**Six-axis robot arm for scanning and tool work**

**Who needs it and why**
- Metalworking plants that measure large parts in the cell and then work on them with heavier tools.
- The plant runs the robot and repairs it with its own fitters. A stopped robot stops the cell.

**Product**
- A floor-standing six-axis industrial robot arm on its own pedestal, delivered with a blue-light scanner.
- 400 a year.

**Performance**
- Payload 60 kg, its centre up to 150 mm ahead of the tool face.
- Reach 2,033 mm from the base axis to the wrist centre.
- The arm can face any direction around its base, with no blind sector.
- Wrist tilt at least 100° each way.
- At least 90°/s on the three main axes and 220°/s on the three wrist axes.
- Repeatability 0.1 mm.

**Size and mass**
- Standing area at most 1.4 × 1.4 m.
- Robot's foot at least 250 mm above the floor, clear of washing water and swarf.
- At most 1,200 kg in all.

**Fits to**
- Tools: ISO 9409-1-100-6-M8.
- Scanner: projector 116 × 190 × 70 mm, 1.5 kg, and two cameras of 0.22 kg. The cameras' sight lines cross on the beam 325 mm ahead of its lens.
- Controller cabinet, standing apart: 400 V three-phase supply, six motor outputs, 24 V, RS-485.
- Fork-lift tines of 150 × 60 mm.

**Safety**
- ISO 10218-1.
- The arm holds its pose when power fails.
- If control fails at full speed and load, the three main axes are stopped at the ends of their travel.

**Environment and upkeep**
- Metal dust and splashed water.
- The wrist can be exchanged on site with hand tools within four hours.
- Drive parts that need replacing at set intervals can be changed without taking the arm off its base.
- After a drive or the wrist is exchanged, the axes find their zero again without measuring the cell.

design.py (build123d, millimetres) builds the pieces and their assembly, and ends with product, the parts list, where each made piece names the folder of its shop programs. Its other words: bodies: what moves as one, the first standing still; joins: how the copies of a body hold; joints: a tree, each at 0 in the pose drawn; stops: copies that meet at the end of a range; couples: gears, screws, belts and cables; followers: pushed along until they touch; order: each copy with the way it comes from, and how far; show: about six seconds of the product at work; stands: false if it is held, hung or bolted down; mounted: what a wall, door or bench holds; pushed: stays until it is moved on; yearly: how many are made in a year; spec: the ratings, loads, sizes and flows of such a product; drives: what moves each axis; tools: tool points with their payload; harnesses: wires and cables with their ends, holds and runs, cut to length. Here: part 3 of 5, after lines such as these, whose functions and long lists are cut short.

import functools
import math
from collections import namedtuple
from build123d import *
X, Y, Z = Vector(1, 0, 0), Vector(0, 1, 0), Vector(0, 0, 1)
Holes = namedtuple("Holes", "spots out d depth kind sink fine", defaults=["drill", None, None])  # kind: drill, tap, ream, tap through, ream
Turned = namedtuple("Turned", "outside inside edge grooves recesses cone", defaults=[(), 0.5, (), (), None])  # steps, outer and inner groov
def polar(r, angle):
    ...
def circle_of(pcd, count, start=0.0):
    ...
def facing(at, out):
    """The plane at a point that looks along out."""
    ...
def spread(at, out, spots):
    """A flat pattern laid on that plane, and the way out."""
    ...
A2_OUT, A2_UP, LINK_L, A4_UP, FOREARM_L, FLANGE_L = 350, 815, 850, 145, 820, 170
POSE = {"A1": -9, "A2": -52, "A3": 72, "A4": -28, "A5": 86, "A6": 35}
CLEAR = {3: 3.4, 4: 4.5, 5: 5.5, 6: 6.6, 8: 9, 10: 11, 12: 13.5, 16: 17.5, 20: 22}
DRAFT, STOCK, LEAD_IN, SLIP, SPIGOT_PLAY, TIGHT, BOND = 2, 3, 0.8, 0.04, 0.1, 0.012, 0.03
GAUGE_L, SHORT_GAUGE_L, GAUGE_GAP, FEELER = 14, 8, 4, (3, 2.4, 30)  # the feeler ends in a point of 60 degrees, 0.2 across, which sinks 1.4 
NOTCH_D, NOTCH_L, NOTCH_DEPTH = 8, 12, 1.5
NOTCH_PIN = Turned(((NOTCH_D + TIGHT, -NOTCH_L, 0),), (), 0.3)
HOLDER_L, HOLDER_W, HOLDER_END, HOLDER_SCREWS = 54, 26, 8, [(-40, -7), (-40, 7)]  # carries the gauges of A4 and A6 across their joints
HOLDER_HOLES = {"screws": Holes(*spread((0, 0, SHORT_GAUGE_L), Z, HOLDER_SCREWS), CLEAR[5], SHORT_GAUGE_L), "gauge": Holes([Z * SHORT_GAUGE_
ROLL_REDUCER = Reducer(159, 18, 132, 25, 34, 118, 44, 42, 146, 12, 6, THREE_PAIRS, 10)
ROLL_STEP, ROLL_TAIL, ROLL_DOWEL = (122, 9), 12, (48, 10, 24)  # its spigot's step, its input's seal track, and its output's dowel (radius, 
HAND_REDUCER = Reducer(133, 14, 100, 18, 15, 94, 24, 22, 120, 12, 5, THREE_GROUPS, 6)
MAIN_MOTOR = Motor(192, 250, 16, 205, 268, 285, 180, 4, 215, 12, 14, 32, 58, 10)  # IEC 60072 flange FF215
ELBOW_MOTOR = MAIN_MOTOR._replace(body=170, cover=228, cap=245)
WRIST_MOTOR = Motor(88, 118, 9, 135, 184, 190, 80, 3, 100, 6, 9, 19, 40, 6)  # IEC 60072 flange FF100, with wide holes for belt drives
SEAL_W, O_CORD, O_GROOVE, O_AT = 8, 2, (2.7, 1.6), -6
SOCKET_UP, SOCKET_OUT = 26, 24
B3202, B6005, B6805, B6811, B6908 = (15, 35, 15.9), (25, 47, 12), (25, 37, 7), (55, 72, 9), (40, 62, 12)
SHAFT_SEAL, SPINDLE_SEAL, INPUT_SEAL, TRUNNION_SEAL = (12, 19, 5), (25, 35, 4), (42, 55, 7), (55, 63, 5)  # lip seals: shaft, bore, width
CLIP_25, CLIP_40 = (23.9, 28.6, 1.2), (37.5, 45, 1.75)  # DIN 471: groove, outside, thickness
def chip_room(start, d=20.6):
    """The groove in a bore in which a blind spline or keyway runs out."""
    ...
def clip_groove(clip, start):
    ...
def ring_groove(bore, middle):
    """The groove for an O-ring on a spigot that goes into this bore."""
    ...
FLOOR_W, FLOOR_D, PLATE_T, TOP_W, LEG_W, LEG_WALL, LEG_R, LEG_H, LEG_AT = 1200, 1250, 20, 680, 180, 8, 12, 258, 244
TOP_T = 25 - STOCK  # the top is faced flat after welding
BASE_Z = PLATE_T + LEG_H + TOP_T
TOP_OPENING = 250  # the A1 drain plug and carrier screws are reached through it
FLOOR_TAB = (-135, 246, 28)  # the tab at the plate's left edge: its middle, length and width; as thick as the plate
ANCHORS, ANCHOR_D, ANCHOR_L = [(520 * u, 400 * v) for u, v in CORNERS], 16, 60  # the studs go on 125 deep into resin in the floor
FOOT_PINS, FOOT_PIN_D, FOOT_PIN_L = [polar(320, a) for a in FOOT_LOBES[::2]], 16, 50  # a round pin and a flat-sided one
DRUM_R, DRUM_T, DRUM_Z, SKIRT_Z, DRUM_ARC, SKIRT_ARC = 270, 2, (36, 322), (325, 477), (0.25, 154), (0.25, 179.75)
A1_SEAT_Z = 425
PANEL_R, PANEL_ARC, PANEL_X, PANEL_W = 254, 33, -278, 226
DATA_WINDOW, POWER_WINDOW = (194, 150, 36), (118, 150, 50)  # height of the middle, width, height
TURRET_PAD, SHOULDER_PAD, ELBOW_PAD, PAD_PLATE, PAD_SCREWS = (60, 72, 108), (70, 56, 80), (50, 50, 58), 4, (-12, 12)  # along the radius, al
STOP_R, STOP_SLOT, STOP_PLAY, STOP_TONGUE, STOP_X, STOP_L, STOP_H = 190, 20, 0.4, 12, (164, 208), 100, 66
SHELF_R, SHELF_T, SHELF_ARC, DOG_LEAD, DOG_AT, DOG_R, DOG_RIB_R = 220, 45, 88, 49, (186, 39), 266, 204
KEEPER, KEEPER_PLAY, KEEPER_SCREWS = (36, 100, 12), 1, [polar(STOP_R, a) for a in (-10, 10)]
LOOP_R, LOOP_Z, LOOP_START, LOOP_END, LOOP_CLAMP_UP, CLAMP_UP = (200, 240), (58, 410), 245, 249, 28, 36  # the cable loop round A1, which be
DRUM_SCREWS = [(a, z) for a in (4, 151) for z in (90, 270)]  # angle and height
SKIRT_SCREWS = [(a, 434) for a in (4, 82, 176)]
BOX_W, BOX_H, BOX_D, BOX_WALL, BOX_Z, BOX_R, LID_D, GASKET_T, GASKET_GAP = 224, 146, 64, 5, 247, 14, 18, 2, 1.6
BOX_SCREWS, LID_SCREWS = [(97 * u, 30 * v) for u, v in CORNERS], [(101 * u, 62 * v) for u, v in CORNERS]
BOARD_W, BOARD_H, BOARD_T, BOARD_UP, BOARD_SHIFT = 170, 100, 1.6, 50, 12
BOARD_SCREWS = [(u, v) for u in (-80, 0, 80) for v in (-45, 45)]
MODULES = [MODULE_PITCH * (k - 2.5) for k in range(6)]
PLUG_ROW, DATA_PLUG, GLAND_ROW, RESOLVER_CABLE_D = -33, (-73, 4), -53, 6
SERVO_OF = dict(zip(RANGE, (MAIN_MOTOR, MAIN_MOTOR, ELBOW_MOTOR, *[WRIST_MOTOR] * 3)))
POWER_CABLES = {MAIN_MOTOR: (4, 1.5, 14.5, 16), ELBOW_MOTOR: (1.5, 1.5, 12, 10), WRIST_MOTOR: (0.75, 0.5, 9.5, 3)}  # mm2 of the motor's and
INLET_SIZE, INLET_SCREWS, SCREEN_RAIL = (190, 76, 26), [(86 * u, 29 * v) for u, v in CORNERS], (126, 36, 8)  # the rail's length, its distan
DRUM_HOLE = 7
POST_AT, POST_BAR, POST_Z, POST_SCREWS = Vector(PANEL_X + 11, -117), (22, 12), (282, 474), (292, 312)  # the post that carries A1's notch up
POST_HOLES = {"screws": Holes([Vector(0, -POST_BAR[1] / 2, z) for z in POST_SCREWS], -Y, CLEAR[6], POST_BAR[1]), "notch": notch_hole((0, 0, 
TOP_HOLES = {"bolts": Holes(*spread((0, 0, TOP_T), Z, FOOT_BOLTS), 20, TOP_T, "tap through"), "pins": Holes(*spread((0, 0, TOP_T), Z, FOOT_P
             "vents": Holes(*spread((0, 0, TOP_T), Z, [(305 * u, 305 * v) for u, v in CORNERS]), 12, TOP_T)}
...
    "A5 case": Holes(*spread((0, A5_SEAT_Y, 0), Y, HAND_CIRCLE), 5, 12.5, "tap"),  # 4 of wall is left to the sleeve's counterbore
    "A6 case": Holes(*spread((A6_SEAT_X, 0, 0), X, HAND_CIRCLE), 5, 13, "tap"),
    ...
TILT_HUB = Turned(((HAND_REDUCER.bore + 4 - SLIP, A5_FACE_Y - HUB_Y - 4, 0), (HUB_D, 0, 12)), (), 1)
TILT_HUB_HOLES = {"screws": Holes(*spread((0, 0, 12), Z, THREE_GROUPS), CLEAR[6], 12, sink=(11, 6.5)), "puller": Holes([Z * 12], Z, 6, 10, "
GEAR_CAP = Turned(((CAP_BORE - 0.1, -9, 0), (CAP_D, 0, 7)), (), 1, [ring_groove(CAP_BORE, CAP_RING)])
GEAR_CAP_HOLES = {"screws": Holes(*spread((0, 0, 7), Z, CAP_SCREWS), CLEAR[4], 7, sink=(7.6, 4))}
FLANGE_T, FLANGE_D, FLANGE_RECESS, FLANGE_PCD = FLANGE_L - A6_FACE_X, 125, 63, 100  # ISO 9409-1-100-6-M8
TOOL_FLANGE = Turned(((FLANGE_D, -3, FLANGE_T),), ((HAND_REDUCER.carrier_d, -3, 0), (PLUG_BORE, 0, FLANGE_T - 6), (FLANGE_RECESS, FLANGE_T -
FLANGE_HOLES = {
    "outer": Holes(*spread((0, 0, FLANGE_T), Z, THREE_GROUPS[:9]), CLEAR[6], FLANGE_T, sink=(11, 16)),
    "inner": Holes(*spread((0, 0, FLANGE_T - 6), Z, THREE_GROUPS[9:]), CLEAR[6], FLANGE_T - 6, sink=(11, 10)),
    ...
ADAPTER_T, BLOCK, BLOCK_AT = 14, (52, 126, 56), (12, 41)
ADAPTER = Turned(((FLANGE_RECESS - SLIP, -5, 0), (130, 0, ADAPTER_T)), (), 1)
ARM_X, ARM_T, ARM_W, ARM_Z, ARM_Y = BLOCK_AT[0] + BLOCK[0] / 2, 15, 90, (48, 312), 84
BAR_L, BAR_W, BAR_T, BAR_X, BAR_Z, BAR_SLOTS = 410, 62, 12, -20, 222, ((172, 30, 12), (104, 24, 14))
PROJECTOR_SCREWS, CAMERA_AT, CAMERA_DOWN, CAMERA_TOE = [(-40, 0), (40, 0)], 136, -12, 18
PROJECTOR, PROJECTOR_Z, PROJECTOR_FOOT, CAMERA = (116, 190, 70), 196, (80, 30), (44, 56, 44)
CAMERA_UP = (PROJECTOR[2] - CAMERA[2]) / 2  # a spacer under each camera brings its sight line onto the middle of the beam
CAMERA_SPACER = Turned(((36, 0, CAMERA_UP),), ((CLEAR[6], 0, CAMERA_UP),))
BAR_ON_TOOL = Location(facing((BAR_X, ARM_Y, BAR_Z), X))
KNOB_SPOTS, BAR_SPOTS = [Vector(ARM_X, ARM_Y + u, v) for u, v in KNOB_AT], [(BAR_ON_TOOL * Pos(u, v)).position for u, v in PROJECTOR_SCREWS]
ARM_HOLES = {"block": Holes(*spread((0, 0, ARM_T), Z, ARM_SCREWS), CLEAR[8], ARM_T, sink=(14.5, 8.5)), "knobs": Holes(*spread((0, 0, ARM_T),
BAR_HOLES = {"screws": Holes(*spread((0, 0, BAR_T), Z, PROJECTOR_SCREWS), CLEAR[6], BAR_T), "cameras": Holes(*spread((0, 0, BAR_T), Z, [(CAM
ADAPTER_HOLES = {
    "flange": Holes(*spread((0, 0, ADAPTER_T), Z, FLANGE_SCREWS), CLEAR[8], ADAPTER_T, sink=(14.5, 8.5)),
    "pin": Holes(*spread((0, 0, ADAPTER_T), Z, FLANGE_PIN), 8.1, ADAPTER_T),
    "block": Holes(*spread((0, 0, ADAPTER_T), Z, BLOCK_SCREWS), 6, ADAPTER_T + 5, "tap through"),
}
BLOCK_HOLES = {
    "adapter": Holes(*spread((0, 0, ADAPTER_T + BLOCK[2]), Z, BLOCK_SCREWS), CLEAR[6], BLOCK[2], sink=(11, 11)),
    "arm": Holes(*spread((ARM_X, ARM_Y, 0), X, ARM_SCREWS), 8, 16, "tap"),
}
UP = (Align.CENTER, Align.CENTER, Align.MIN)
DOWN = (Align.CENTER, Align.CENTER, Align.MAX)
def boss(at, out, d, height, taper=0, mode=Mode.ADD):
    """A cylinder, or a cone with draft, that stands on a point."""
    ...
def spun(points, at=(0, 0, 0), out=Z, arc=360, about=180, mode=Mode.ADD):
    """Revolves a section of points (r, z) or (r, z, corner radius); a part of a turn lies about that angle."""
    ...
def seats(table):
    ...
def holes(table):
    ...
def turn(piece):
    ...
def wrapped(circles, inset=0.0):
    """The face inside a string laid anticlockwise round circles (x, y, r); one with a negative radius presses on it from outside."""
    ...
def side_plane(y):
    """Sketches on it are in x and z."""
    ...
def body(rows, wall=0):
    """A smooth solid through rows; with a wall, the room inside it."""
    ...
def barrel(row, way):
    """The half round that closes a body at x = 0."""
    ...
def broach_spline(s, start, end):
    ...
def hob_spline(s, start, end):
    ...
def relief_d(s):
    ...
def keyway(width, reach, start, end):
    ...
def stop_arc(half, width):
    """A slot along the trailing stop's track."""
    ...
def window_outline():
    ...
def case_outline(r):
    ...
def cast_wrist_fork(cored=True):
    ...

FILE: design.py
def make_wrist_fork():
    with BuildPart() as fork:
        add(cast_wrist_fork())
        extrude(side_plane(CASE_Y) * case_outline(CASE_R + 6), 10, -Y, mode=Mode.SUBTRACT)
        extrude(side_plane(CASE_FLOOR) * case_outline(CASE_ROOM_R), 30, -Y, mode=Mode.SUBTRACT)
        boss((0, A5_FACE_Y, 0), -Y, HAND_REDUCER.carrier_d + 6, 5, mode=Mode.SUBTRACT)
        with Locations(*[(0, GAP_Y[1] - 0.5, side * (CHEEK_FLATS / 2 + 10)) for side in (1, -1)]):
            Box(2 * abs(ROOM_X[1]), 40, 20, align=(Align.CENTER, Align.MIN, Align.CENTER), mode=Mode.SUBTRACT)
        seats(FORK_SEATS)
        holes(FORK_HOLES)
    return fork.part


@functools.cache
def tilt_room():
    with BuildPart() as room:
        spun([(0, TILT_FAR - 1), (TILT_ROOM_D / 2, TILT_FAR - 1), (TILT_ROOM_D / 2, A5_SEAT_Y - 17), (47, A5_SEAT_Y - 17), (47, A5_SEAT_Y + 2), (64, A5_SEAT_Y + 2), (64, 70), (0, 70)], out=Y)
        spun([(0, 0), (24, 0), (24, TILT_SLEEVE_X + 2), (36, TILT_SLEEVE_X + 2), (36, A6_SEAT_X - 18), (47, A6_SEAT_X - 18), (47, A6_SEAT_X + 4), (0, A6_SEAT_X + 4)], out=X)
    return room.part


@functools.cache
def cast_tilt_housing(cored=True):
    with BuildPart() as housing:
        add(body(TILT_ROWS))
        add(barrel(TILT_ROWS[0], -1))
        with BuildSketch(side_plane(A5_LUG_Y)) as notches:  # the buffers enter here
            with Locations((A5_LUG_X[0] + 40, 0)):
                with GridLocations(0, 2 * A5_LUG + 41.6, 1, 2):
                    RectangleRounded(80, 40, 3)
        extrude(notches.sketch, 50, taper=-DRAFT, mode=Mode.SUBTRACT)
        with BuildSketch(side_plane(A5_LUG_Y)) as stop:  # the stop lug
            with Locations((A5_LUG_X[1], 0)):
                RectangleRounded(A5_LUG_X[1] - A5_LUG_X[0] + 10, 2 * A5_LUG + 1.6, 4, align=(Align.MAX, Align.CENTER))
        extrude(stop.sketch, A5_LUG_Y - TILT_FAR - 1, taper=DRAFT)
        boss(Vector(TILT_SEATS[-1].at) + Vector(-2, 12, 0), -Y, 30, 12 + STOCK, DRAFT)  # the pad for the gauge holder
        if cored:
            add(tilt_room(), mode=Mode.SUBTRACT)
    return housing.part


def make_tilt_housing():
    with BuildPart() as housing:
        add(cast_tilt_housing())
        seats(TILT_SEATS)
        holes(TILT_HOLES)
    return housing.part


# ======== Small castings
def box_opening():
    with BuildSketch() as opening:
        Rectangle(BOX_W - 2 * BOX_WALL, BOX_H - 2 * BOX_WALL)
        with Locations(*[(x * 1.1, y * 1.16) for x, y in LID_SCREWS]):
            Rectangle(36, 36, mode=Mode.SUBTRACT)
        fillet(opening.vertices(), 5)
    return opening.sketch


def box_shell(depth, stock):
    """A half of the junction box, with its rim on z = 0 and that much stock on its back."""
    with BuildPart() as shell:
        with BuildSketch(Plane.XY.offset(-2)):
            RectangleRounded(BOX_W, BOX_H, BOX_R)
        extrude(amount=depth + stock + 2, taper=1.5)
        fillet(shell.edges().group_by(Axis.Z)[-1], 4)
        extrude(Pos(0, 0, -2) * box_opening(), depth + 2 - BOX_WALL, taper=1.5, mode=Mode.SUBTRACT)
    return shell.part


@functools.cache
def cast_junction_box():
    with BuildPart() as box:
        add(box_shell(BOX_D, 2))
        with BuildSketch(Plane.XY.offset(BOX_D - BOX_WALL)):  # pad for the data socket's thread
            with Locations((BOX_WALL + 3 - BOX_W / 2, 0)):
                Rectangle(10, 38)
        extrude(amount=BOX_WALL + 5 - BOX_D, taper=1.5)
        for x, y in BOARD_POSTS:
            boss((x, y, BOX_D - BOX_WALL), -Z, 10, BOX_D - BOX_WALL - BOARD_UP + 2, 5)
    return box.part

def make_junction_box():
    with BuildPart() as box:
        add(cast_junction_box())
        Box(2 * BOX_W, 2 * BOX_H, BOX_D, align=UP, mode=Mode.INTERSECT)
        seats(BOX_SEATS)
        holes(BOX_HOLES)
    return box.part


@functools.cache
def cast_box_lid():
    return box_shell(LID_D, 0)


def make_box_lid():
    with BuildPart() as lid:
        add(cast_box_lid())
        split(bisect_by=Plane.XY)
        holes(LID_HOLES)
    return lid.part


def make_box_gasket():
    with BuildPart() as gasket:
        with BuildSketch():
            RectangleRounded(BOX_W, BOX_H, BOX_R)
            add(box_opening(), mode=Mode.SUBTRACT)
            with Locations(*LID_SCREWS):
                Circle(CLEAR[6] / 2, mode=Mode.SUBTRACT)
        extrude(amount=GASKET_T)
    return gasket.part


@functools.cache
def cast_belt_cover():
    with BuildPart() as cover:
        extrude(Pos(0, 0, -2) * case_outline(CASE_R), COVER_H + 2, taper=DRAFT)
        fillet(cover.edges().group_by(Axis.Z)[-1], 12)
        extrude(Pos(0, 0, -2) * case_outline(CASE_ROOM_R), COVER_H + 2 - COVER_WALL, taper=DRAFT, mode=Mode.SUBTRACT)
    return cover.part


def make_belt_cover():
    with BuildPart() as cover:
        add(cast_belt_cover())
        split(bisect_by=Plane.XY)
        holes(COVER_HOLES)
    return cover.part


def make_cover_gasket():
    # Keeps dust and water out of the wrist's belt case
    with BuildPart() as gasket:
        with BuildSketch():
            add(case_outline(CASE_R))
            add(case_outline(CASE_ROOM_R), mode=Mode.SUBTRACT)
            with Locations(*COVER_SCREWS, *COVER_PINS):
                Circle(CLEAR[4] / 2, mode=Mode.SUBTRACT)
        extrude(amount=GASKET_T)
    return gasket.part


# ======== Plate, sheet and tube
def make_floor_plate():
    with BuildPart() as plate:
        with BuildSketch():
            RectangleRounded(FLOOR_W, FLOOR_D, 5)
            with Locations((-FLOOR_W / 2, FLOOR_TAB[0])):
                RectangleRounded(2 * FLOOR_TAB[2], FLOOR_TAB[1], 5)
            with Locations(*ANCHORS):
                Circle(ANCHOR_D / 2 + 2, mode=Mode.SUBTRACT)
        extrude(amount=PLATE_T)
    return plate.part


def box_tube(width, height, wall, r, length):
    with BuildSketch() as profile:
        RectangleRounded(width, height, r)
        RectangleRounded(width - 2 * wall, height - 2 * wall, r - wall, mode=Mode.SUBTRACT)
    extrude(profile.sketch, length)


def make_pedestal_leg():
    with BuildPart() as leg:
        box_tube(LEG_W, LEG_W, LEG_WALL, LEG_R, LEG_H)
    return leg.part


def make_pedestal_top():
    with BuildPart() as top:
        with BuildSketch():
            RectangleRounded(TOP_W, TOP_W, 5)
            Circle(TOP_OPENING / 2, mode=Mode.SUBTRACT)
        extrude(amount=TOP_T)
        holes(TOP_HOLES)
    return top.part


def rolled(heights, arc, screws):
    with BuildSketch(Plane.XZ.rotated((0, 0, arc[0]))) as edge:
        with Locations((DRUM_R, heights[0])):
            Rectangle(DRUM_T, heights[1] - heights[0], align=Align.MIN)
    revolve(edge.sketch, Axis.Z, arc[1] - arc[0])
    for angle, z in screws:
        boss((*polar(DRUM_R - 1, angle), z), Vector(*polar(1, angle)), DRUM_HOLE, DRUM_T + 2, mode=Mode.SUBTRACT)


def make_drum_left():
    with BuildPart() as drum:
        rolled(DRUM_Z, DRUM_ARC, DRUM_SCREWS)
    return drum.part


def make_drum_right():
    with BuildPart() as drum:
        mirror(make_drum_left(), Plane.XZ)
    return drum.part


def make_skirt():
    with BuildPart() as skirt:
        rolled(SKIRT_Z, SKIRT_ARC, SKIRT_SCREWS)
    return skirt.part


def make_fork_pocket():
    """The black tube on each side of the column, for the tines of a lift truck."""
    with BuildPart() as tube:
        box_tube(*POCKET_TUBE)
    return tube.part


def make_pocket_plate():
    with BuildPart() as plate:
        with BuildSketch():
            add(wrapped(POCKET_PLATE))
            with Locations(*POCKET_BOLTS):
                Circle(CLEAR[16] / 2, mode=Mode.SUBTRACT)
        extrude(amount=POCKET_PLATE_T)
    return plate.part


def make_stop_keeper():
    """Laps the slot from below, and keeps the trailing stop from tipping."""
    with BuildPart() as keeper:
        with BuildSketch():
            with Locations((KEEPER_SCREWS[0][0] + 2, 0)):
                RectangleRounded(*KEEPER[:2], 12)
            with Locations(*KEEPER_SCREWS):
                Circle(CLEAR[12] / 2, mode=Mode.SUBTRACT)
        extrude(amount=KEEPER[2])
    return keeper.part


def make_trailing_stop():
    """A block with a curved tongue; its origin is on A1."""
    with BuildPart() as stop:
        with BuildSketch():
            with Locations((sum(STOP_X) / 2, 0)):
                RectangleRounded(STOP_X[1] - STOP_X[0], STOP_L, 4)
        extrude(amount=STOP_H)
        extrude(stop_arc(STOP_TONGUE, STOP_SLOT - STOP_PLAY), SHELF_T + KEEPER_PLAY, -Z)
        holes(TRAILING_HOLES)
    return stop.part


def make_notch_post():
    with BuildPart() as post:
        with BuildSketch(Plane.XY.offset(POST_Z[0])):
            Rectangle(*POST_BAR)
        extrude(amount=POST_Z[1] - POST_Z[0])
        holes(POST_HOLES)
    return post.part


def make_gauge_holder():
    """Its origin is under the gauge."""
    with BuildPart() as holder:
        with BuildSketch():
            with Locations((HOLDER_END - HOLDER_L / 2, 0)):
                RectangleRounded(HOLDER_L, HOLDER_W, 4)
        extrude(amount=SHORT_GAUGE_L)
        holes(HOLDER_HOLES)
    return holder.part


def make_sleeve_shim():
    with BuildPart() as shim:
        with BuildSketch():
            Circle(SLEEVE_FLANGE / 2)
            Circle(SLEEVE_D / 2 + 0.25, mode=Mode.SUBTRACT)
            with Locations(*LONG_SLEEVE_SCREWS):
                Circle(CLEAR[4] / 2, mode=Mode.SUBTRACT)
        extrude(amount=SHIM_T)
    return shim.part


def make_window_cover():
    with BuildPart() as cover:
        with BuildSketch():
            add(window_outline())
            with Locations(*WINDOW_SCREWS):
                Circle(CLEAR[6] / 2, mode=Mode.SUBTRACT)
        extrude(amount=HATCH_T)
    return cover.part


def make_window_gasket():
    # Keeps dust and water out of the forearm's belt room
    with BuildPart() as gasket:
        with BuildSketch():
            add(window_outline())
            RectangleRounded(*WINDOW, WINDOW_R, mode=Mode.SUBTRACT)
            with Locations(*WINDOW_SCREWS):
                Circle(CLEAR[6] / 2, mode=Mode.SUBTRACT)
        extrude(amount=FOAM_T)
    return gasket.part


def gland_plate(d, screws):
    """One half of a round plate."""
    with BuildSketch() as blank:
        Circle(d / 2)
        Circle(GLAND_HOLE / 2, mode=Mode.SUBTRACT)
        with Locations(*screws):
            Circle(CLEAR[6] / 2, mode=Mode.SUBTRACT)
        split(bisect_by=Plane.YZ.offset(HATCH_SEAM / 2))
    extrude(blank.sketch, HATCH_T)


def make_lower_hatch():
    with BuildPart() as hatch:
        gland_plate(HATCH_D[0] + 2 * HATCH_RIM, HATCH_SCREWS[0])
    return hatch.part


def make_upper_hatch():
    with BuildPart() as hatch:
        gland_plate(HATCH_D[1] + 2 * HATCH_RIM, HATCH_SCREWS[1])
    return hatch.part


def hatch_gasket(d, screws):
    """A foam ring, slit so that it closes round the cables."""
    with BuildSketch() as blank:
        Circle(d / 2 + HATCH_RIM)
        Circle(d / 2, mode=Mode.SUBTRACT)
        with Locations(*screws):
            Circle(CLEAR[6] / 2, mode=Mode.SUBTRACT)
        with PolarLocations(d / 2, 1, 30):  # away from the screws and from the hatch's seam
            Rectangle(4 * HATCH_RIM, HATCH_SEAM, mode=Mode.SUBTRACT)
    extrude(blank.sketch, FOAM_T)


def make_lower_hatch_gasket():
    # Keeps dust and water out of the link arm's lower hub
    with BuildPart() as gasket:
        hatch_gasket(HATCH_D[0], HATCH_SCREWS[0])
    return gasket.part


def make_upper_hatch_gasket():
    # Keeps dust and water out of the link arm's upper hub
    with BuildPart() as gasket:
        hatch_gasket(HATCH_D[1], HATCH_SCREWS[1])
    return gasket.part


def make_tunnel_plate():
    with BuildPart() as plate:
        gland_plate(TUNNEL_PLATE_D, TUNNEL_SCREWS)
    return plate.part


def make_resolver_board():
    with BuildPart() as board:
        with BuildSketch():
            Rectangle(BOARD_W, BOARD_H)
            with Locations(*BOARD_SCREWS):
                Circle(1.6, mode=Mode.SUBTRACT)
        extrude(amount=BOARD_T)
    return board.part


# ======== Turned pieces
def make_notch_pin():
    """Its V groove runs along x."""
    with BuildPart() as pin:
        turn(NOTCH_PIN)
        with BuildSketch(Plane.YZ):
            RegularPolygon(NOTCH_DEPTH, 4)
        extrude(amount=NOTCH_D, both=True, mode=Mode.SUBTRACT)
    return pin.part


def make_wrist_root():
    with BuildPart() as root:
        turn(WRIST_ROOT)
        split(bisect_by=Plane.YZ.offset(-ROOT_FLAT))
        holes(ROOT_HOLES)
    return root.part


def make_bearing_carrier():
    with BuildPart() as carrier:
        turn(BEARING_CARRIER)
    return carrier.part


def sleeve_blank(end, stock=0.0):
    """A bearing at each end and the lip seal between them. The long sleeve has the larger bearing next to its pulley, and a cone and a ground shank for the trunnion's seal."""
    start, inner = BEARING_AT - 0.6, BEARING_AT + B6805[2]
    if end == SHORT_SLEEVE:
        outer = ((SPINDLE_SEAL[1], SEAL_AT, end - B6805[2]), (B6805[1] + BOND, end - B6805[2], end))
    else:
        outer = ((SPINDLE_SEAL[1], SEAL_AT, SEAL_AT + 6), (B6005[1] - 4, SEAL_AT + 6, end - B6005[2]), (B6005[1] + BOND, end - B6005[2], end))
    flange = end - SLEEVE_FLANGE_T + SHIM_T
    return Turned(((SLEEVE_D - 0.02 + stock, start, flange), (SLEEVE_FLANGE, flange, end)), ((B6805[1] + BOND, start, inner), (B6805[1] - 4, inner, SEAL_AT), *outer), 0.4,
                  [ring_groove(SLEEVE_D, end - SLEEVE_RING)], cone=LIP_CONE if end == LONG_SLEEVE else None)


def sleeve_holes(end):
    return {"screws": Holes(*spread((0, 0, end), Z, SLEEVE_SCREWS if end == SHORT_SLEEVE else LONG_SLEEVE_SCREWS), CLEAR[4], SLEEVE_FLANGE_T)}


def make_short_sleeve():
    with BuildPart() as sleeve:
        turn(sleeve_blank(SHORT_SLEEVE))
        Box(2 * SLEEVE_FLANGE, SLEEVE_FLATS, 2 * SHORT_SLEEVE, align=UP, mode=Mode.INTERSECT)
        holes(sleeve_holes(SHORT_SLEEVE))
    return sleeve.part


def make_long_sleeve():
    with BuildPart() as sleeve:
        turn(sleeve_blank(LONG_SLEEVE))
        holes(sleeve_holes(LONG_SLEEVE))
    return sleeve.part


def make_pulley_spacer():
    with BuildPart() as spacer:
        turn(PULLEY_SPACER)
    return spacer.part


def make_a5_eccentric():
    with BuildPart() as eccentric:
        turn(ECCENTRICS["A5"])
        holes(ECCENTRIC_HOLES["A5"])
    return eccentric.part


def make_a6_eccentric():
    with BuildPart() as eccentric:
        turn(ECCENTRICS["A6"])
        holes(ECCENTRIC_HOLES["A6"])
    return eccentric.part


def make_tilt_hub():
    with BuildPart() as hub:
        turn(TILT_HUB)
        holes(TILT_HUB_HOLES)
    return hub.part


def make_gear_cap():
    with BuildPart() as cap:
        turn(GEAR_CAP)
        holes(GEAR_CAP_HOLES)
    return cap.part


def make_tool_flange():
    with BuildPart() as flange:
        turn(TOOL_FLANGE)
        holes(FLANGE_HOLES)
    return flange.part


# ======== Gears, pulleys and shafts of the wrist drive
def spindle_blank(name, stock=0.0):
    """The gear's seat, a collar, and the bearings' seat; stock: left on both seats for grinding."""
    clip_at, bore, _, _ = SPINDLES[name]
    outside = ((MITRE_BORE + MITRE_TIGHT + stock, bore[0][1] if bore else SPINDLE_FRONT, MITRE_BACK), (COLLAR_D, MITRE_BACK, BEARING_AT), (B6805[0] + TIGHT + stock, BEARING_AT, clip_at + HUB_END))
    return Turned(outside, bore, 0.4, [clip_groove(CLIP_25, clip_at)], [chip_room(SPINDLE_FLOOR)] * (name == "Tube spindle"))


def key_seats(name):
    """A spindle's keys, each with the floor of its seat."""
    pulley_at = SPINDLES[name][3]
    keys = [(GEAR_KEY, MITRE_BORE, (MITRE_FRONT + MITRE_BACK) / 2)] + ([(PULLEY_KEY, B6805[0], pulley_at + PULLEY_W / 2)] if pulley_at else [])
    return {key: Plane((d / 2 - key[2], 0, z), x_dir=Z, z_dir=X) for key, d, z in keys}


def spindle(name):
    _, _, spline, _ = SPINDLES[name]
    turn(spindle_blank(name))
    if spline:
        broach_spline(*spline)
    for (width, length, _), floor in key_seats(name).items():
        with BuildSketch(floor) as slot:
            SlotOverall(length, width)
        extrude(slot.sketch, width, mode=Mode.SUBTRACT)


def make_tube_spindle():
    with BuildPart() as shaft:
        spindle("Tube spindle")
    return shaft.part


def make_shaft_spindle():
    with BuildPart() as shaft:
        spindle("Shaft spindle")
    return shaft.part


def make_a5_cross_spindle():
    with BuildPart() as shaft:
        spindle("A5 cross spindle")
    return shaft.part


def make_a6_cross_spindle():
    with BuildPart() as shaft:
        spindle("A6 cross spindle")
    return shaft.part


def make_sleeve_spindle():
    with BuildPart() as shaft:
        spindle("Sleeve spindle")
    return shaft.part


def groove_form():
    """Half an HTD groove on the x axis: the centres of its floor and of the tooth's round tip, and the flank's normal."""
    floor, normal, along = Vector(PULLEY_D / 2 - GROOVE_DEPTH + GROOVE_R, 0), Vector(*polar(1, 90 + GROOVE_FLARE)), Vector(*polar(1, GROOVE_FLARE))
    start, reach = floor + normal * (GROOVE_R + GROOVE_TIP), PULLEY_D / 2 - GROOVE_TIP + 0.02
    return floor, start + along * (math.sqrt(reach ** 2 - start.dot(normal) ** 2) - start.dot(along)), normal


def toothed(blank):
    """A pulley's blank with its HTD 5M grooves."""
    turn(blank)
    _, start, end = next(step for step in blank.outside if step[0] == PULLEY_D)
    floor, tip, normal = groove_form()
    crest = tip + tip.normalized() * GROOVE_TIP
    with BuildSketch() as groove:
        with BuildLine() as half:
            arc = CenterArc(floor, GROOVE_R, 180, GROOVE_FLARE - 90)
            flank = Line(arc @ 1, tip - normal * GROOVE_TIP)
            TangentArc(flank @ 1, crest, tangent=flank % 1)
            Polyline(crest, crest + X, (crest.X + 1, 0))
            mirror(half.edges(), Plane.XZ)
        make_face()
    with PolarLocations(0, PULLEY_TEETH):
        add(Solid.extrude(Pos(0, 0, start) * groove.sketch.face(), Z * (end - start)), mode=Mode.SUBTRACT)


def make_cross_pulley():
    with BuildPart() as pulley:
        toothed(CROSS_PULLEY)
        keyway(*CROSS_KEYWAY, *CROSS_PULLEY.inside[0][1:])
    return pulley.part


def make_tilt_pulley():
    with BuildPart() as pulley:
        toothed(TILT_PULLEY)
        broach_spline(SPLINE_10, *TILT_PULLEY.inside[2][1:])
    return pulley.part


def make_motor_pulley():
    with BuildPart() as pulley:
        toothed(MOTOR_PULLEY)
        keyway(*MOTOR_KEYWAY, *MOTOR_PULLEY.inside[0][1:])
        holes({"set screw": SET_SCREWS["Motor pulley"]})
    return pulley.part


def make_a4_pulley():
    with BuildPart() as pulley:
        toothed(A4_PULLEY)
        broach_spline(SPLINE_30, *A4_PULLEY.inside[0][1:])
    return pulley.part


def make_a5_pulley():
    with BuildPart() as pulley:
        toothed(A5_PULLEY)
        broach_spline(*A5_SPLINE)
    return pulley.part


def make_coupling():
    with BuildPart() as coupling:
        turn(COUPLING)
        keyway(*MOTOR_KEYWAY, *COUPLING_KEYWAY)
        broach_spline(SPLINE_10, *COUPLING.inside[1][1:])
        holes({"set screw": SET_SCREWS["Coupling"]})
    return coupling.part


def splined_ends(name):
    """From where to where each end of a shaft has its teeth, and where the relief begins in which the hob runs out."""
    (spline, _, first, last), (start, end) = SHAFTS[name], SHAFT_ENDS[name]
    return (start, start + first - spline.relief, start + first - spline.relief), (end - last + spline.relief, end, end - last)


def shaft_end(name, side):
    """The line (r, z) inward from one end of a shaft: the chamfer, the spline's tips, and on a thicker bar the cone up to it."""
    spline, _, *reach = SHAFTS[name]
    r, z, shoulder = spline.d / 2, SHAFT_ENDS[name][side > 0], reach[side > 0]
    line = [(r - END_CONE[0], 0), (r, END_CONE[1])] + [(r, shoulder), (spline.bar / 2, shoulder + LIP_CONE[1])] * (spline.bar > spline.d)
    return [(r, z - side * inward) for r, inward in line]


def track(name):
    """From where to where a seal slides and runs on a shaft."""
    side, stop = TRACKS[name]
    return sorted((stop, shaft_end(name, side)[2][1]))


def splined_shaft(name):
    (spline, bore, _, _), (rear, front) = SHAFTS[name], SHAFT_ENDS[name]
    spun([(bore / 2, rear), *shaft_end(name, -1), *shaft_end(name, 1)[::-1], (bore / 2, front)])
    for start, end, relief in splined_ends(name):
        ring(relief_d(spline), spline.d + 1, relief, relief + spline.relief, Mode.SUBTRACT)
        hob_spline(spline, start, end)
    if name in TRACKS:
        ring(TRACK_D, spline.bar + 1, *track(name), Mode.SUBTRACT)
    if name in GUIDED:
        ring(spline.bar - GUIDE_NECK, spline.bar + 1, GUIDE_X, GUIDE_X + GUIDE_L, Mode.SUBTRACT)


def make_a4_tube():
    with BuildPart() as tube:
        splined_shaft("A4 tube")
    return tube.part


def make_a5_tube():
    with BuildPart() as tube:
        splined_shaft("A5 tube")
    return tube.part


def make_a6_shaft():
    with BuildPart() as shaft:
        splined_shaft("A6 shaft")
    return shaft.part


def make_tilt_shaft():
    with BuildPart() as shaft:
        splined_shaft("Tilt shaft")
    return shaft.part


def make_flange_shaft():
    with BuildPart() as shaft:
        splined_shaft("Flange shaft")
    return shaft.part


# ======== The scanner's mount
def make_tool_adapter():
    with BuildPart() as adapter:
        turn(ADAPTER)
        holes(ADAPTER_HOLES)
    return adapter.part


def make_tool_block():
    with BuildPart() as block:
        with BuildSketch(Plane.XY.offset(ADAPTER_T)):
            with Locations(BLOCK_AT):
                RectangleRounded(*BLOCK[:2], 5)
        extrude(amount=BLOCK[2])
        holes(BLOCK_HOLES)
    return block.part


def make_scanner_arm():
    with BuildPart() as arm:
        with BuildSketch():
            with Locations((0, sum(ARM_Z) / 2)):
                RectangleRounded(ARM_W, ARM_Z[1] - ARM_Z[0], 10)
        extrude(amount=ARM_T)
        holes(ARM_HOLES)
    return arm.part


def make_crossbar():
    with BuildPart() as bar:
        with BuildSketch():
            RectangleRounded(BAR_L, BAR_W, 14)
            for at, length, width in BAR_SLOTS:
                with GridLocations(2 * at, 0, 2, 1):
                    SlotOverall(length, width, mode=Mode.SUBTRACT)
        extrude(amount=BAR_T)
        holes(BAR_HOLES)
    return bar.part


def make_camera_spacer():
    with BuildPart() as spacer:
        turn(CAMERA_SPACER)
    return spacer.part


# ======== Bought pieces
def ring(inner, outer, start, end, mode=Mode.ADD):
    spun([(inner / 2, start), (outer / 2, start), (outer / 2, end), (inner / 2, end)], mode=mode)


def plain_ring(inner, outer, start, end):
    with BuildPart() as part:
        ring(inner, outer, start, end)
    return part.part


def screw(standard, d, length):
    key = {3: 2.5, 4: 3, 5: 4, 6: 5, 8: 6, 10: 8, 12: 10, 16: 14, 20: 17}[d]
    with BuildPart() as part:
        spun([(0, 0), (d / 2, 0), (d / 2, 0.5 - length), (d / 2 - 0.5, -length), (0, -length)])
        if standard == "ISO4017":
            with BuildSketch():
                RegularPolygon(0.75 * d, 6, major_radius=False)
            extrude(amount=0.625 * d)
            return part.part
        top = {"ISO4762": d, "ISO7380": 0.55 * d, "ISO4026": 0}[standard]
        if standard == "ISO4762":
            r = (1.5 * d + (d < 12)) / 2
            spun([(0, 0), (r, 0), (r, 0.9 * d), (r - 0.1 * d, d), (0, d)])
        if standard == "ISO7380":
            spun([(0, 0), (0.875 * d, 0), (0.875 * d, top, 0.46 * d), (0, top)])
        with BuildSketch(Plane.XY.offset(top)):
            RegularPolygon({"ISO4762": key, "ISO7380": key - 1, "ISO4026": d / 2}[standard] / 2, 6, major_radius=False)
        extrude(amount=-0.45 * d, mode=Mode.SUBTRACT)
    return part.part


def hex_nut(d, flats, height):
    with BuildPart() as nut:
        with BuildSketch():
            RegularPolygon(flats / 2, 6, major_radius=False)
            Circle(d / 2, mode=Mode.SUBTRACT)
        extrude(amount=height)
    return nut.part


def bearing(size, outer):
    bore, d, width = size
    race = bore + 0.32 * (d - bore)
    with BuildPart() as part:
        ring(*((race + 0.04 * (d - bore), d) if outer else (bore, race)), 0, width)
        if bore != 25:  # the row of balls
            ring(race - 1, race + 4 + 0.1 * outer, width / 3 - 0.05 * outer, 2 * width / 3 + 0.05 * outer, Mode.SUBTRACT if outer else Mode.ADD)
    return part.part


def lip_seal(size):
    """Its rubber jacket and its lip are drawn into what they press on; the lip looks to -z."""
    shaft, bore, width = size[0] / 2, size[1] / 2 + 0.1, size[2]
    with BuildPart() as seal:
        spun([(bore, 0), (bore, width), (shaft + 0.5, width), (shaft - 0.3, 1.4), (shaft - 0.3, 0.6), (shaft + 1.4, 0.6), (shaft + 1.8, width - 1.5), (bore - 1.2, width - 1.5), (bore - 1.2, 0)])
    return seal.part


def circlip(size):
    with BuildPart() as clip:
        ring(*size[:2], 0, size[2])
        keyway(3, size[1], 0, size[2])
    return clip.part


def guide_ring(shaft):
    with BuildPart() as band:
        ring(SHAFTS[shaft][0].bar - GUIDE_NECK, SHAFTS[GUIDED[shaft]][1] - 0.1, 0, GUIDE_L)
        keyway(2, SHAFTS[shaft][0].bar, 0, GUIDE_L)
    return band.part


def parallel_key(size):
    with BuildPart() as key:
        with BuildSketch():
            SlotOverall(size[1], size[0])
        extrude(amount=size[0])
    return key.part


def flat_sided_pin():
    """Above the pedestal it bears only across the line between the two pins, which is x."""
    with BuildPart() as pin:
        Cylinder((FOOT_PIN_D + 0.03) / 2, TOP_T, align=UP)
        with BuildSketch():
            Circle(FOOT_PIN_D / 2)
            Polygon((5.5, 0), (0, 12), (-5.5, 0), (0, -12), mode=Mode.INTERSECT)
        extrude(amount=FOOT_PIN_L)
    return pin.part


CONE_L = MITRE_MODULE * MITRE_TEETH / math.sqrt(2)  # from a mitre gear's apex to its heel
MITRE_TWIST = math.tan(math.radians(MITRE_SPIRAL)) * math.sqrt(2)  # of its logarithmic spiral
MESH_LEAD = 300  # of the screwing move with which it goes into mesh


def mitre_flank(cone, side, hand, z):
    """The point at a height z on a gap's flank, a spherical involute, at an angle cone from the axis."""
    base = math.asin(math.cos(math.atan(math.tan(math.radians(20)) / math.cos(math.radians(MITRE_SPIRAL)))) / math.sqrt(2))
    rolls = [math.acos(math.cos(c) / math.cos(base)) for c in (cone, math.pi / 4)]
    here, pitch = (roll / math.sin(base) - math.atan(math.tan(roll) / math.sin(base)) for roll in rolls)
    half_gap = (math.pi + MITRE_PLAY / MITRE_MODULE) / (2 * MITRE_TEETH) + here - pitch
    return Vector(*polar(z * math.tan(cone), math.degrees(side * half_gap + hand * MITRE_TWIST * math.log(z / math.cos(cone) / CONE_L))), z)


def mitre_gear(hand):
    tip, root = (math.pi / 4 + math.atan(share * MITRE_MODULE / CONE_L) for share in (MITRE_TIP, -MITRE_ROOT))
    crown_r, crown_z = ((CONE_L + way * MITRE_TIP * MITRE_MODULE) / math.sqrt(2) for way in (1, -1))
    toe_r, toe_z = (size * (1 - MITRE_FACE / CONE_L) for size in (crown_r, crown_z))
    sections = []
    for z in range(math.floor(toe_z), MITRE_BACK + 1, 3):
        left, right = ([mitre_flank(root + (tip - root) * share, side, hand, z) for share in (0, 0.2, 0.5, 0.8, 1.1)] for side in (-1, 1))
        sections.append(Wire([Edge.make_spline(left), Edge.make_line(left[-1], right[-1]), Edge.make_spline(right[::-1]), Edge.make_line(right[0], left[0])]))
    with BuildPart() as gear:
        spun([(MITRE_BORE / 2, MITRE_FRONT), (toe_r + toe_z - MITRE_FRONT, MITRE_FRONT), (toe_r, toe_z), (crown_r, crown_z), (crown_r + crown_z - MITRE_BACK, MITRE_BACK), (MITRE_BORE / 2, MITRE_BACK)])
        keyway(*GEAR_KEYWAY, MITRE_FRONT, MITRE_BACK)
        with PolarLocations(0, MITRE_TEETH):
            add(Solid.make_loft(sections), mode=Mode.SUBTRACT)
    return gear.part


def o_ring(bore):
    with BuildPart() as seal:
        Torus((bore + O_CORD) / 2, O_CORD / 2)
    return seal.part


def groove_d(r):
    """The floor of the O-ring's groove on a reducer's spigot."""
    return r.body_d - 2 * O_GROOVE[1]

def belt(span, idler=None):
    """Round a pulley at the origin and one at x = -span; idler: the middle of the bearing that presses on its back."""
    # Only the back of the belt is drawn, without its teeth
    wheels = [(0, 0, PULLEY_D / 2), (-span, 0, PULLEY_D / 2)]
    if idler:
        wheels.insert(1 if idler[1] > 0 else 2, (*idler, -B3202[1] / 2 - BELT_T))
    with BuildPart() as loop:
        with BuildSketch(Plane.XY.offset(RIM_W)):
            add(wrapped(wheels, -BELT_T))
            add(wrapped(wheels), mode=Mode.SUBTRACT)
        extrude(amount=BELT_W)
    return loop.part


# Reducers and motors are drawn as their envelopes and main masses, without teeth, rollers or windings
def reducer_case(r):
    """z = 0 is the flange's seating face, and the output looks to +z."""
    with BuildPart() as case:
        ring(r.carrier_d - 10, r.body_d - SPIGOT_PLAY, -r.back, r.front)
        ring(r.carrier_d, r.flange_d, 0, r.flange_t)
        if r is HAND_REDUCER:
            ring(r.bore, r.carrier_d, -r.back, 2 - r.back)  # back plate, with holes for the tilt housing's oil
            for x, y in circle_of(44, 4, 45):
                boss((x, y, -r.back), Z, 14, 2, mode=Mode.SUBTRACT)
        if r is ROLL_REDUCER:
            ring(ROLL_STEP[0], r.flange_d, -r.back, -ROLL_STEP[1], Mode.SUBTRACT)
        ring(r.bore, r.carrier_d + (r.body_d - r.carrier_d) / 2, r.front - SEAL_W, r.front, Mode.SUBTRACT)
        ring(groove_d(r), r.flange_d, O_AT - O_GROOVE[0] / 2, O_AT + O_GROOVE[0] / 2, Mode.SUBTRACT)
        with PolarLocations(r.pcd / 2, r.count, 180 / r.count):
            Cylinder(CLEAR[r.screw] / 2, r.flange_t, align=UP, mode=Mode.SUBTRACT)
    return case.part


def reducer_carrier(r):
    """The output, with the cranks, discs and main bearings that it holds."""
    with BuildPart() as carrier:
        ring(r.bore, r.carrier_d - 10.1, 2.1 - r.back, r.out)
        ring(0, r.bore + 12.1, -12.1, -1.9, Mode.SUBTRACT)
        ring(r.bore, r.carrier_d - SPIGOT_PLAY, r.front - SEAL_W + 0.1, r.out)
        if r is HAND_REDUCER:
            ring(0, r.bore + 2, r.front + 0.1, r.out)  # closed toward the outside
        if r is ROLL_REDUCER:
            ring(0, INPUT_SEAL[1], r.front - INPUT_SEAL[2], r.out, Mode.SUBTRACT)
            boss((ROLL_DOWEL[0], 0, r.out), -Z, ROLL_DOWEL[1] + 0.02, ROLL_DOWEL[2] / 2 + 1, mode=Mode.SUBTRACT)
        ring(0, r.bore + 4, r.out - 5, r.out, Mode.SUBTRACT)
        with Locations(*[(x, y, r.out) for x, y in r.spots]):
            Cylinder(r.carrier_screw / 2, 2.25 * r.carrier_screw, align=DOWN, mode=Mode.SUBTRACT)
    return carrier.part


def reducer_seal(r):
    """The shaft seal, with its lip drawn into the carrier that it presses on."""
    shaft, section = r.carrier_d / 2, (r.body_d - r.carrier_d) / 4
    lip = max(0.4, 0.16 * section)
    with BuildPart() as seal:
        spun([(shaft, 0), (shaft + section, 0), (shaft + section, SEAL_W), (shaft, SEAL_W), (shaft - lip, SEAL_W - 1), (shaft - lip, 1)], (0, 0, r.front - SEAL_W))
    return seal.part


def input_gear(r, span):
    """The keyed pinion that comes with a main reducer."""
    with BuildPart() as gear:
        ring(0, r.bore - 0.1, 6 - span, 0)
        ring(0, r.bore + 12, -12, -2)
        ring(0, MAIN_MOTOR.shaft_d + 0.02, -span, MAIN_MOTOR.shaft_l + 1 - span, Mode.SUBTRACT)
        keyway(MAIN_MOTOR.key_w + SLIP, MAIN_MOTOR.shaft_d / 2 + 3.3, -span, MAIN_MOTOR.shaft_l - span)
    return gear.part


def input_sleeve(r, spline):
    """A wrist reducer's hollow eccentric shaft."""
    with BuildPart() as sleeve:
        ring(spline.d - 5, r.bore - 0.1, -r.back, r.front)
        ring(r.bore - 2, r.bore + 12, -12, -2)
        broach_spline(spline, -r.back, 0.3)
        boss((0, 0, -r.back), Z, spline.d + 1, 3 * spline.module, 45, Mode.SUBTRACT)  # lead-in
        if r is ROLL_REDUCER:
            ring(spline.d + 1, r.bore - 0.1, -r.back - ROLL_TAIL, -r.back)
    return sleeve.part


def motor_inside(m):
    """The bore of the case, the rotor's diameter, and from where to where stator, brake and resolver lie."""
    bore, first = round(0.8 * m.square), -m.flange_t - 12
    return bore, round(0.42 * m.square), (first - 0.55 * m.body, first), (6 - m.body, first - 0.55 * m.body - 6), (8 - m.cover, -m.body - 12)


def motor_sockets(m):
    """The mouths of the power and the resolver socket, and the way they look."""
    if m is WRIST_MOTOR:
        return [Vector(x, m.square / 2 + SOCKET_UP - 6, 18 - m.body) for x in (18, -7)], Z
    way = X if m is ELBOW_MOTOR else -X
    return [way * SOCKET_OUT + Vector(0, m.square / 2 + SOCKET_UP - 6, 26 - m.body), way * SOCKET_OUT + Vector(0, m.square / 2 + SOCKET_UP - 16, 28 - m.cover)], way


def motor_case(m):
    """z = 0 is the flange face, and the shaft points to +z."""
    bore, side = motor_inside(m)[0], m.square - (12 if m.square > 100 else 0)
    with BuildPart() as case:
        with BuildSketch():
            Rectangle(m.square, m.square)
            Circle(m.corner_d / 2, mode=Mode.INTERSECT)
            with PolarLocations(m.pcd / 2, 4, 45):
                Circle(m.hole / 2, mode=Mode.SUBTRACT)
        extrude(amount=-m.flange_t)
        ring(0, m.pilot_d, 0, m.pilot_h)
        for start, end, less in ((m.flange_t, 0.2 * m.body, 0), (0.2 * m.body, 0.76 * m.body, 4), (0.76 * m.body, m.body, 0)):  # end shields and the frame between them
            with BuildSketch(Plane.XY.offset(-start)) as frame:
                Rectangle(side - less, side - less)
                with GridLocations(*[m.pcd / math.sqrt(2) + 4 * m.screw] * 2, 2, 2):
                    RectangleRounded(*[5 * m.screw + m.hole + 0.5] * 2, 1.1 * m.screw, mode=Mode.SUBTRACT)
                chamfer([v for v in frame.vertices() if max(abs(v.X), abs(v.Y)) > (side - less) / 2 - 0.1], m.screw / 2)
            extrude(amount=start - end)
        for width, height in ((0.87, 0.65), (0.78, 1)):  # the resolver's cover has a step
            with BuildSketch(Plane.XY.offset(-m.body)) as cover:
                Rectangle(width * m.square, width * m.square)
                chamfer(cover.vertices(), width * m.square / 4)
                fillet(cover.vertices(), m.screw)
            extrude(amount=height * (m.body - m.cover), taper=3)
            fillet(case.edges().group_by(Axis.Z)[0], m.screw / 3)
        spun([(0, 0), (0.11 * m.square, 0), (0.1 * m.square, m.cap - m.cover, 3), (0, m.cap - m.cover)], (0, 0, -m.cover), -Z)
        mouths, way = motor_sockets(m)
        for mouth in mouths:
            elbow, d = mouth - way * SOCKET_OUT, 21 if m is WRIST_MOTOR else 27
            boss(elbow, -Y, d - 2, SOCKET_UP + 4)
            boss(mouth, -way, d, SOCKET_OUT + d / 2)
        ring(0, bore, 6 - m.body, -m.flange_t - 12, Mode.SUBTRACT)
        ring(0, bore / 2, 6 - m.cover, -m.body - 12, Mode.SUBTRACT)
        ring(0, m.shaft_d + 3.1, 6 - m.cover, m.pilot_h, Mode.SUBTRACT)
    return case.part


def motor_rotor(m):
    _, d, stator, _, resolver = motor_inside(m)
    with BuildPart() as rotor:
        ring(0, m.shaft_d + 3, resolver[0], m.pilot_h)
        ring(0, d, stator[0], stator[1] - 0.1)
        ring(0, m.shaft_d, m.pilot_h, m.shaft_l)
        with BuildSketch(Plane((0, 0, m.shaft_l / 2 + 2), x_dir=Z, z_dir=X)):
            SlotOverall(m.shaft_l - 12, m.key_w)
        extrude(amount=m.shaft_d / 2 + 2.5)
    return rotor.part


def motor_ring(m, part):
    bore, d, stator, brake, resolver = motor_inside(m)
    return plain_ring(*{"stator": (d + 1.5, bore, *stator), "brake": (m.shaft_d + 4, bore, *brake), "resolver": (m.shaft_d + 4, bore / 2, *resolver)}[part])


# The plugs' fine threads, sockets and sealing rings, and the clamps' hinges and latches, are not drawn
def studded(d, height, thread, length, edge):
    """A buffer, knob or plug: its body stands on z = 0 and its thread points down."""
    with BuildPart() as part:
        spun([(0, -length), (thread / 2, -length), (thread / 2, 0), (d / 2, 0), (d / 2, height, edge), (0, height)])
    return part.part


def gauge_cartridge(d, length):
    with BuildPart() as gauge:
        add(studded(d, d, 8, length, 3))
        boss((0, 0, -length), -Z, *FEELER)
    return gauge.part


def buffer_pad(size):
    """A block on its steel plate, with two screw heads sunk to the plate."""
    with BuildPart() as pad:
        Box(*size, align=UP)
        fillet(pad.edges().filter_by(Axis.Z), 2)
        with Locations(*[(u, 0, size[2]) for u in PAD_SCREWS]):
            CounterBoreHole(CLEAR[6] / 2, 5.5, size[2] - PAD_PLATE)
    return pad.part


def rating_plate():
    with BuildPart() as plate:
        with BuildSketch():
            RectangleRounded(*RATING_PLATE[:2], 3)
        extrude(amount=RATING_PLATE[2])
    return plate.part


def emc_gland():
    with BuildPart() as gland:
        add(studded(14, 18, 12, BOX_WALL, 3))
        with BuildSketch():
            RegularPolygon(7.5, 6, major_radius=False, rotation=30)
        extrude(amount=3)
        Cylinder(RESOLVER_CABLE_D / 2, 40, mode=Mode.SUBTRACT)
    return gland.part


def belt_plug():
    """A hollow cap whose barb snaps in behind the wall."""
    r, wall = PLUG_D / 2, FOREARM_WALL + 0.8
    with BuildPart() as plug:
        spun([(0, 0), (r - 1.2, 0), (r - 1.2, -wall - 4), (r - 0.5, -wall - 4), (r + 0.7, -wall - 0.7), (r, -wall), (r, 0), (r + 4, 0), (r + 4, 3, 2), (0, 3)])
    return plug.part


def conduit_clamp(d, up):
    with BuildPart() as clamp:
        ring(0, 8, -11, 0)
        ring(0, 18, 0, up)
        boss((-10, 0, up), X, d + 9, 20)
        boss((-12, 0, up), X, d, 24, mode=Mode.SUBTRACT)
    return clamp.part


def cable_eye():
    with BuildPart() as eye:
        ring(0, 8, -11, 0)
        ring(0, 20, 0, 6)
        with Locations(Plane.YZ * Pos(0, EYE_UP)):
            Torus(EYE_BORE / 2 + 9, 9)
    return eye.part


def cable_ring():
    with BuildPart() as guide:
        ring(0, 20, 0, RING_UP - RING_BORE / 2 - 6)
        with Locations(Plane.YZ * Pos(0, RING_UP)):
            Torus(RING_BORE / 2 + 6, 6)
        ring(0, 8, 0, 16, Mode.SUBTRACT)
    return guide.part


def conduit_gland(bore):
    """A split gland or guide, which the halves of a plate from z = 0 to HATCH_T close round."""
    with BuildPart() as gland:
        r, hole = bore / 2, GLAND_HOLE / 2
        spun([(r + 3, -4), (hole + 2, -4), (hole + 2, 0), (hole, 0), (hole, HATCH_T), (hole + 6, HATCH_T), (hole + 6, HATCH_T + 4), (r + 6, HATCH_T + 14), (r + 2, HATCH_T + 14), (r, HATCH_T + 10), (r, 2)])
    return gland.part


def hose_clip():
    with BuildPart() as clip:
        with Locations((0, HOSE_AT[0], 0)):
            Box(20, 11 - HOSE_AT[0], 2, align=(Align.CENTER, Align.MIN, Align.MIN))
        Cylinder(CLEAR[8] / 2, 6, mode=Mode.SUBTRACT)
        boss((-10, *HOSE_AT), X, HOSE_D + 5, 20)
        boss((-10, *HOSE_AT), X, HOSE_D, 20, mode=Mode.SUBTRACT)
    return clip.part


def motor_inlet():
    """The housing of the motor connector: six modules toward the drum, a rail behind them that clamps the cables' screens all round, and one heavy-duty socket outside."""
    with BuildPart() as inlet:
        with BuildSketch():
            RectangleRounded(*INLET_SIZE[:2], 6)
            with Locations(*INLET_SCREWS):
                Circle(CLEAR[5] / 2, mode=Mode.SUBTRACT)
        extrude(amount=6)
        with BuildSketch():
            RectangleRounded(POWER_WINDOW[1], POWER_WINDOW[2] + 8, 6)
        extrude(amount=INLET_SIZE[2])
        length, behind, width = SCREEN_RAIL
        with BuildSketch(Plane.YZ):
            Polygon((22, 0), (19, 0), (19, width / 2 - behind), (-11, width / 2 - behind), (-11, -width / 2 - behind), (22, -width / 2 - behind), align=None)
        extrude(amount=length / 2, both=True)
        for x, servo in zip(MODULES, SERVO_OF.values()):
            boss((x, 0, width - behind), -Z, POWER_CABLES[servo][2], 2 * width, mode=Mode.SUBTRACT)
    return inlet.part


def projector():
    with BuildPart() as box:
        with BuildSketch(facing((BAR_X, ARM_Y, PROJECTOR_Z), X)):
            RectangleRounded(*PROJECTOR[:2], 14)
        extrude(amount=-PROJECTOR[2])
        chamfer(box.faces().sort_by(Axis.X)[0].edges(), 5)
        boss((BAR_X - PROJECTOR[2] / 2, ARM_Y, PROJECTOR_Z), Z, 44, PROJECTOR[1] / 2 + 12)  # lens
        for spot in KNOB_SPOTS:
            with BuildSketch(facing(spot, X)):
                RectangleRounded(*PROJECTOR_FOOT, 6)
            extrude(amount=BAR_X - ARM_X)
            boss(spot, -X, 8, 18, mode=Mode.SUBTRACT)
        for spot in BAR_SPOTS:
            boss(spot, -X, 6, 12, mode=Mode.SUBTRACT)
    return box.part


def camera():
    with BuildPart() as unit:
        Box(*CAMERA, align=DOWN)
        chamfer(unit.edges().filter_by(Axis.Y), 3)
        spun([(0, 0), (15, 0), (15, 14), (17, 14), (17, 24), (15, 24), (15, 40), (18, 40), (18, 58), (14, 58), (14, 54), (0, 54)], (0, CAMERA[1] / 2, -CAMERA[2] / 2), Y)  # lens
        boss((0, 0, 0), -Z, 6, 12, mode=Mode.SUBTRACT)
    return unit.part


# ======== Where everything stands
def frame(at, out, turn=0.0):
    return Location(facing(at, out)) * Rot(0, 0, turn)


BASE = Pos(0, 0, BASE_Z) * Rot(0, 0, 180)
COLUMN = BASE * Rot(0, 0, -POSE["A1"])
LINK = COLUMN * Pos(A2_OUT, 0, A2_UP) * Rot(0, POSE["A2"], 0)
ARM = LINK * Pos(LINK_L, 0, 0) * Rot(0, POSE["A3"], 0)
FORK = ARM * Pos(FOREARM_L, 0, A4_UP) * Rot(-POSE["A4"], 0, 0)
TILT = FORK * Rot(0, POSE["A5"], 0)
FLANGE = TILT * frame((A6_FACE_X, 0, 0), X, -POSE["A6"])
TOOL = FLANGE * Pos(0, 0, FLANGE_T)
SCANNER_ARM, BAR = TOOL * frame((ARM_X, ARM_Y, 0), X), TOOL * BAR_ON_TOOL
HALF_TOOTH = 180 / MITRE_TEETH

CASES = {"A1": COLUMN * frame((0, 0, A1_SEAT_Z), -Z), "A2": COLUMN * frame((A2_OUT, A2_SEAT_Y, A2_UP), -Y), "A3": ARM * frame((0, A3_SEAT_Y, 0), -Y),
         "A4": ARM * frame((ROOT_SEAT_X, 0, A4_UP), X), "A5": TILT * frame((0, A5_SEAT_Y, 0), Y), "A6": TILT * frame((A6_SEAT_X, 0, 0), X)}
CARRIERS = {"A1": BASE * frame((0, 0, A1_SEAT_Z), -Z), "A2": LINK * frame((0, A2_SEAT_Y, 0), -Y), "A3": LINK * frame((LINK_L, A3_SEAT_Y, 0), -Y),
            "A4": FORK * frame((ROOT_SEAT_X - FOREARM_L, 0, 0), X), "A5": FORK * frame((0, A5_SEAT_Y, 0), Y), "A6": FLANGE * Pos(0, 0, -HAND_REDUCER.out)}
MOTORS = {"A1": COLUMN * frame((0, 0, A1_MOTOR_Z), -Z), "A2": COLUMN * frame((A2_OUT, A2_MOTOR_Y, A2_UP), -Y), "A3": ARM * frame((0, A3_MOTOR_Y, 0), -Y, A3_MOTOR_TURN),
          **{axis: ARM * frame(at, X, 0 if axis == "A6" else -90) for axis, at in WRIST_MOTORS.items()}}
GEARS = {  # each mitre gear's frame: its apex, with z along its shank
    "A5 in": FORK * frame((CROSS_X["A5"], 0, 0), -X), "A6 in": FORK * frame((CROSS_X["A6"], 0, 0), X), "A6 out": TILT * frame((0, 0, 0), X),
    "A5 cross": FORK * frame((CROSS_X["A5"], 0, 0), -Y, HALF_TOOTH), "A6 cross": FORK * frame((CROSS_X["A6"], 0, 0), -Y), "A6 sleeve": TILT * frame((0, 0, 0), -Y)}
SPINDLE_OF = dict(zip(GEARS, ("Tube spindle-1", "Shaft spindle-1", "Shaft spindle-2", "A5 cross spindle-1", "A6 cross spindle-1", "Sleeve spindle-1")))
CLIP_AT = {gear: SPINDLES[copy[:-2]][0] for gear, copy in SPINDLE_OF.items()}
IN_LINE, CROSS, IN_FORK = list(GEARS)[:3], list(GEARS)[3:], ["A5 in", "A6 in", "A5 cross", "A6 cross"]
SEALED, HOLLOW = [*IN_FORK, "A6 sleeve"], ["A5 in", "A6 sleeve"]  # the spindles that leave an oil room, and those that a shaft passes through
SLEEVES = GEARS | {gear: FORK * frame((x, 0, 0), -Y) for gear, x in zip(CROSS, (*CROSS_X.values(), 0))}
SLEEVE_END = {gear: LONG_SLEEVE if gear in CROSS else SHORT_SLEEVE for gear in GEARS}
SHIMS = [at * frame((0, 0, SLEEVE_END[gear] - SLEEVE_FLANGE_T), Z, 0 if gear in CROSS else 45) for gear, at in SLEEVES.items()]
A4_LINE, WRIST_LINE, TILT_LINE = ARM * frame((0, 0, A4_UP), X), FORK * frame((-FOREARM_L, 0, 0), X), SLEEVES["A6 sleeve"]
REAR_PULLEYS = {"A4": A4_LINE * Pos(0, 0, REAR_BELT_X["A4"]), "A5": WRIST_LINE * Pos(0, 0, REAR_BELT_X["A5"])}
REAR_BEARINGS = [A4_LINE * Pos(0, 0, x + k * B6908[2]) for x in (BULKHEAD[0], CARRIER_END - JOURNAL) for k in range(2)]
CROSS_PULLEYS = [GEARS["A5 cross"] * Pos(0, 0, BELT_AT["A5"]), GEARS["A6 cross"] * frame((0, 0, BELT_AT["A6"] + PULLEY_W), -Z), GEARS["A6 sleeve"] * Pos(0, 0, BELT_AT["A6"])]
IDLERS = {axis: FORK * frame((x, CASE_FLOOR, z), -Y) for axis, (x, z) in IDLER_AT.items()}
ROOT, COVER, POST = A4_LINE * Pos(0, 0, NOSE_X), FORK * frame((0, CASE_Y - GASKET_GAP, 0), -Y), BASE * Pos(POST_AT)
WINDOW_COVER = ARM * frame(WINDOW_AT, -Y) * Pos(0, 0, FOAM_GAP)
UNDER_COVER = Pos(0, 0, -(GASKET_GAP + GASKET_T) / 2)  # a gasket is drawn into both faces that squeeze it
BOX, INLET = BASE * frame((PANEL_X - BOX_D, 0, BOX_Z), X), BASE * frame((PANEL_X, 0, POWER_WINDOW[0]), -X)
BOARD, LID = BOX * frame((0, BOARD_SHIFT, BOARD_UP), -Z), BOX * frame((0, 0, -GASKET_GAP), -Z)
HOLDERS = [ARM * frame((A4_GAUGE_X, -ROOT_FLAT, A4_UP), -Y), TILT * frame((A6_GAUGE_X, HOLDER_PAD_Y, 0), -Y)]
HUB, CAP = FORK * frame((0, HUB_Y, 0), Y), FORK * frame((CROSS_X["A5"], CAP_Y, 0), Y)
MOTOR_PULLEYS = [MOTORS[axis] * Pos(0, 0, x - WRIST_MOTORS[axis][0]) for axis, x in REAR_BELT_X.items()]
ROTORS = {**MOTORS, "A6": WRIST_LINE * Pos(0, 0, WRIST_MOTORS["A6"][0])}
COUPLING_AT = ROTORS["A6"] * Pos(0, 0, WRIST_MOTOR.shaft_l - COUPLING_BORE)
TRAILING = BASE * Pos(0, 0, SHELF_TOP)
PADS = [place * frame(at, out, 90) for place, feet in ((COLUMN, SHOULDER_FEET), (ARM, ELBOW_FEET), (COLUMN, TURRET_FEET)) for at, out in feet]
GLANDS = [LINK * frame((0, HATCH_Y - FOAM_GAP, 0), -Y), LINK * frame((LINK_L, HATCH_Y - FOAM_GAP, 0), -Y), ARM * frame((TUNNEL[0], -FOREARM_HALF, TUNNEL[1]), -Y)]
CAMERAS = [BAR * Pos(side * CAMERA_AT, CAMERA_DOWN, -CAMERA_UP) * Rot(0, 0, side * CAMERA_TOE) for side in (1, -1)]


def over(place, h, lift=0.0):
    """The places of the screws in a set of holes, so far above the holes' mouths or counterbores."""
    return [place * frame(spot + h.out * (lift - (h.sink[1] if h.sink else 0)), h.out) for spot in h.spots]


def over_all(place, table, start, lift=0.0):
    return [at for name, h in table.items() if name.startswith(start) for at in over(place, h, lift)]


def halves(place):
    return [place, place * Rot(0, 0, 180)]


BIG_CLAMPS = [at * Rot(0, 0, turn) for at, turn in zip(over(BASE, BASE_HOLES["clamp"]) + over(COLUMN, COLUMN_HOLES["loop"]), (90 + LOOP_START, 90 - LOOP_END))]
CONDUIT_CLAMP, *ARM_CLAMPS = [at * Rot(0, 0, turn) for at, turn in zip(over(COLUMN, COLUMN_HOLES["clamp"]) + over(ARM, FOREARM_HOLES["clamps"]), (-50, 207, 168))]
EARTHS = over(BASE, BASE_HOLES["earth"]) + over(COLUMN, COLUMN_HOLES["earth"]) + over(LINK, LINK_HOLES["earth"]) + over(ARM, FOREARM_HOLES["earth"])
BOX_GLANDS, [DATA_SOCKET] = over(BOX, BOX_HOLES["glands"]), over(BOX, BOX_HOLES["socket"])
PLUGS = [GEARS["A6 in"] * Pos(0, 0, SHORT_SLEEVE + HUB_END), FLANGE * Pos(0, 0, TOOL_FLANGE.inside[1][2])]
GAUGES = [at for place, h in ((COLUMN, COLUMN_HOLES["gauge"]), (COLUMN, COLUMN_HOLES["A2 gauge"]), (LINK, LINK_HOLES["gauge"]),
                              (HOLDERS[0], HOLDER_HOLES["gauge"]), (FORK, FORK_HOLES["gauge"]), (HOLDERS[1], HOLDER_HOLES["gauge"])) for at in over(place, h)]  # A1 to A6
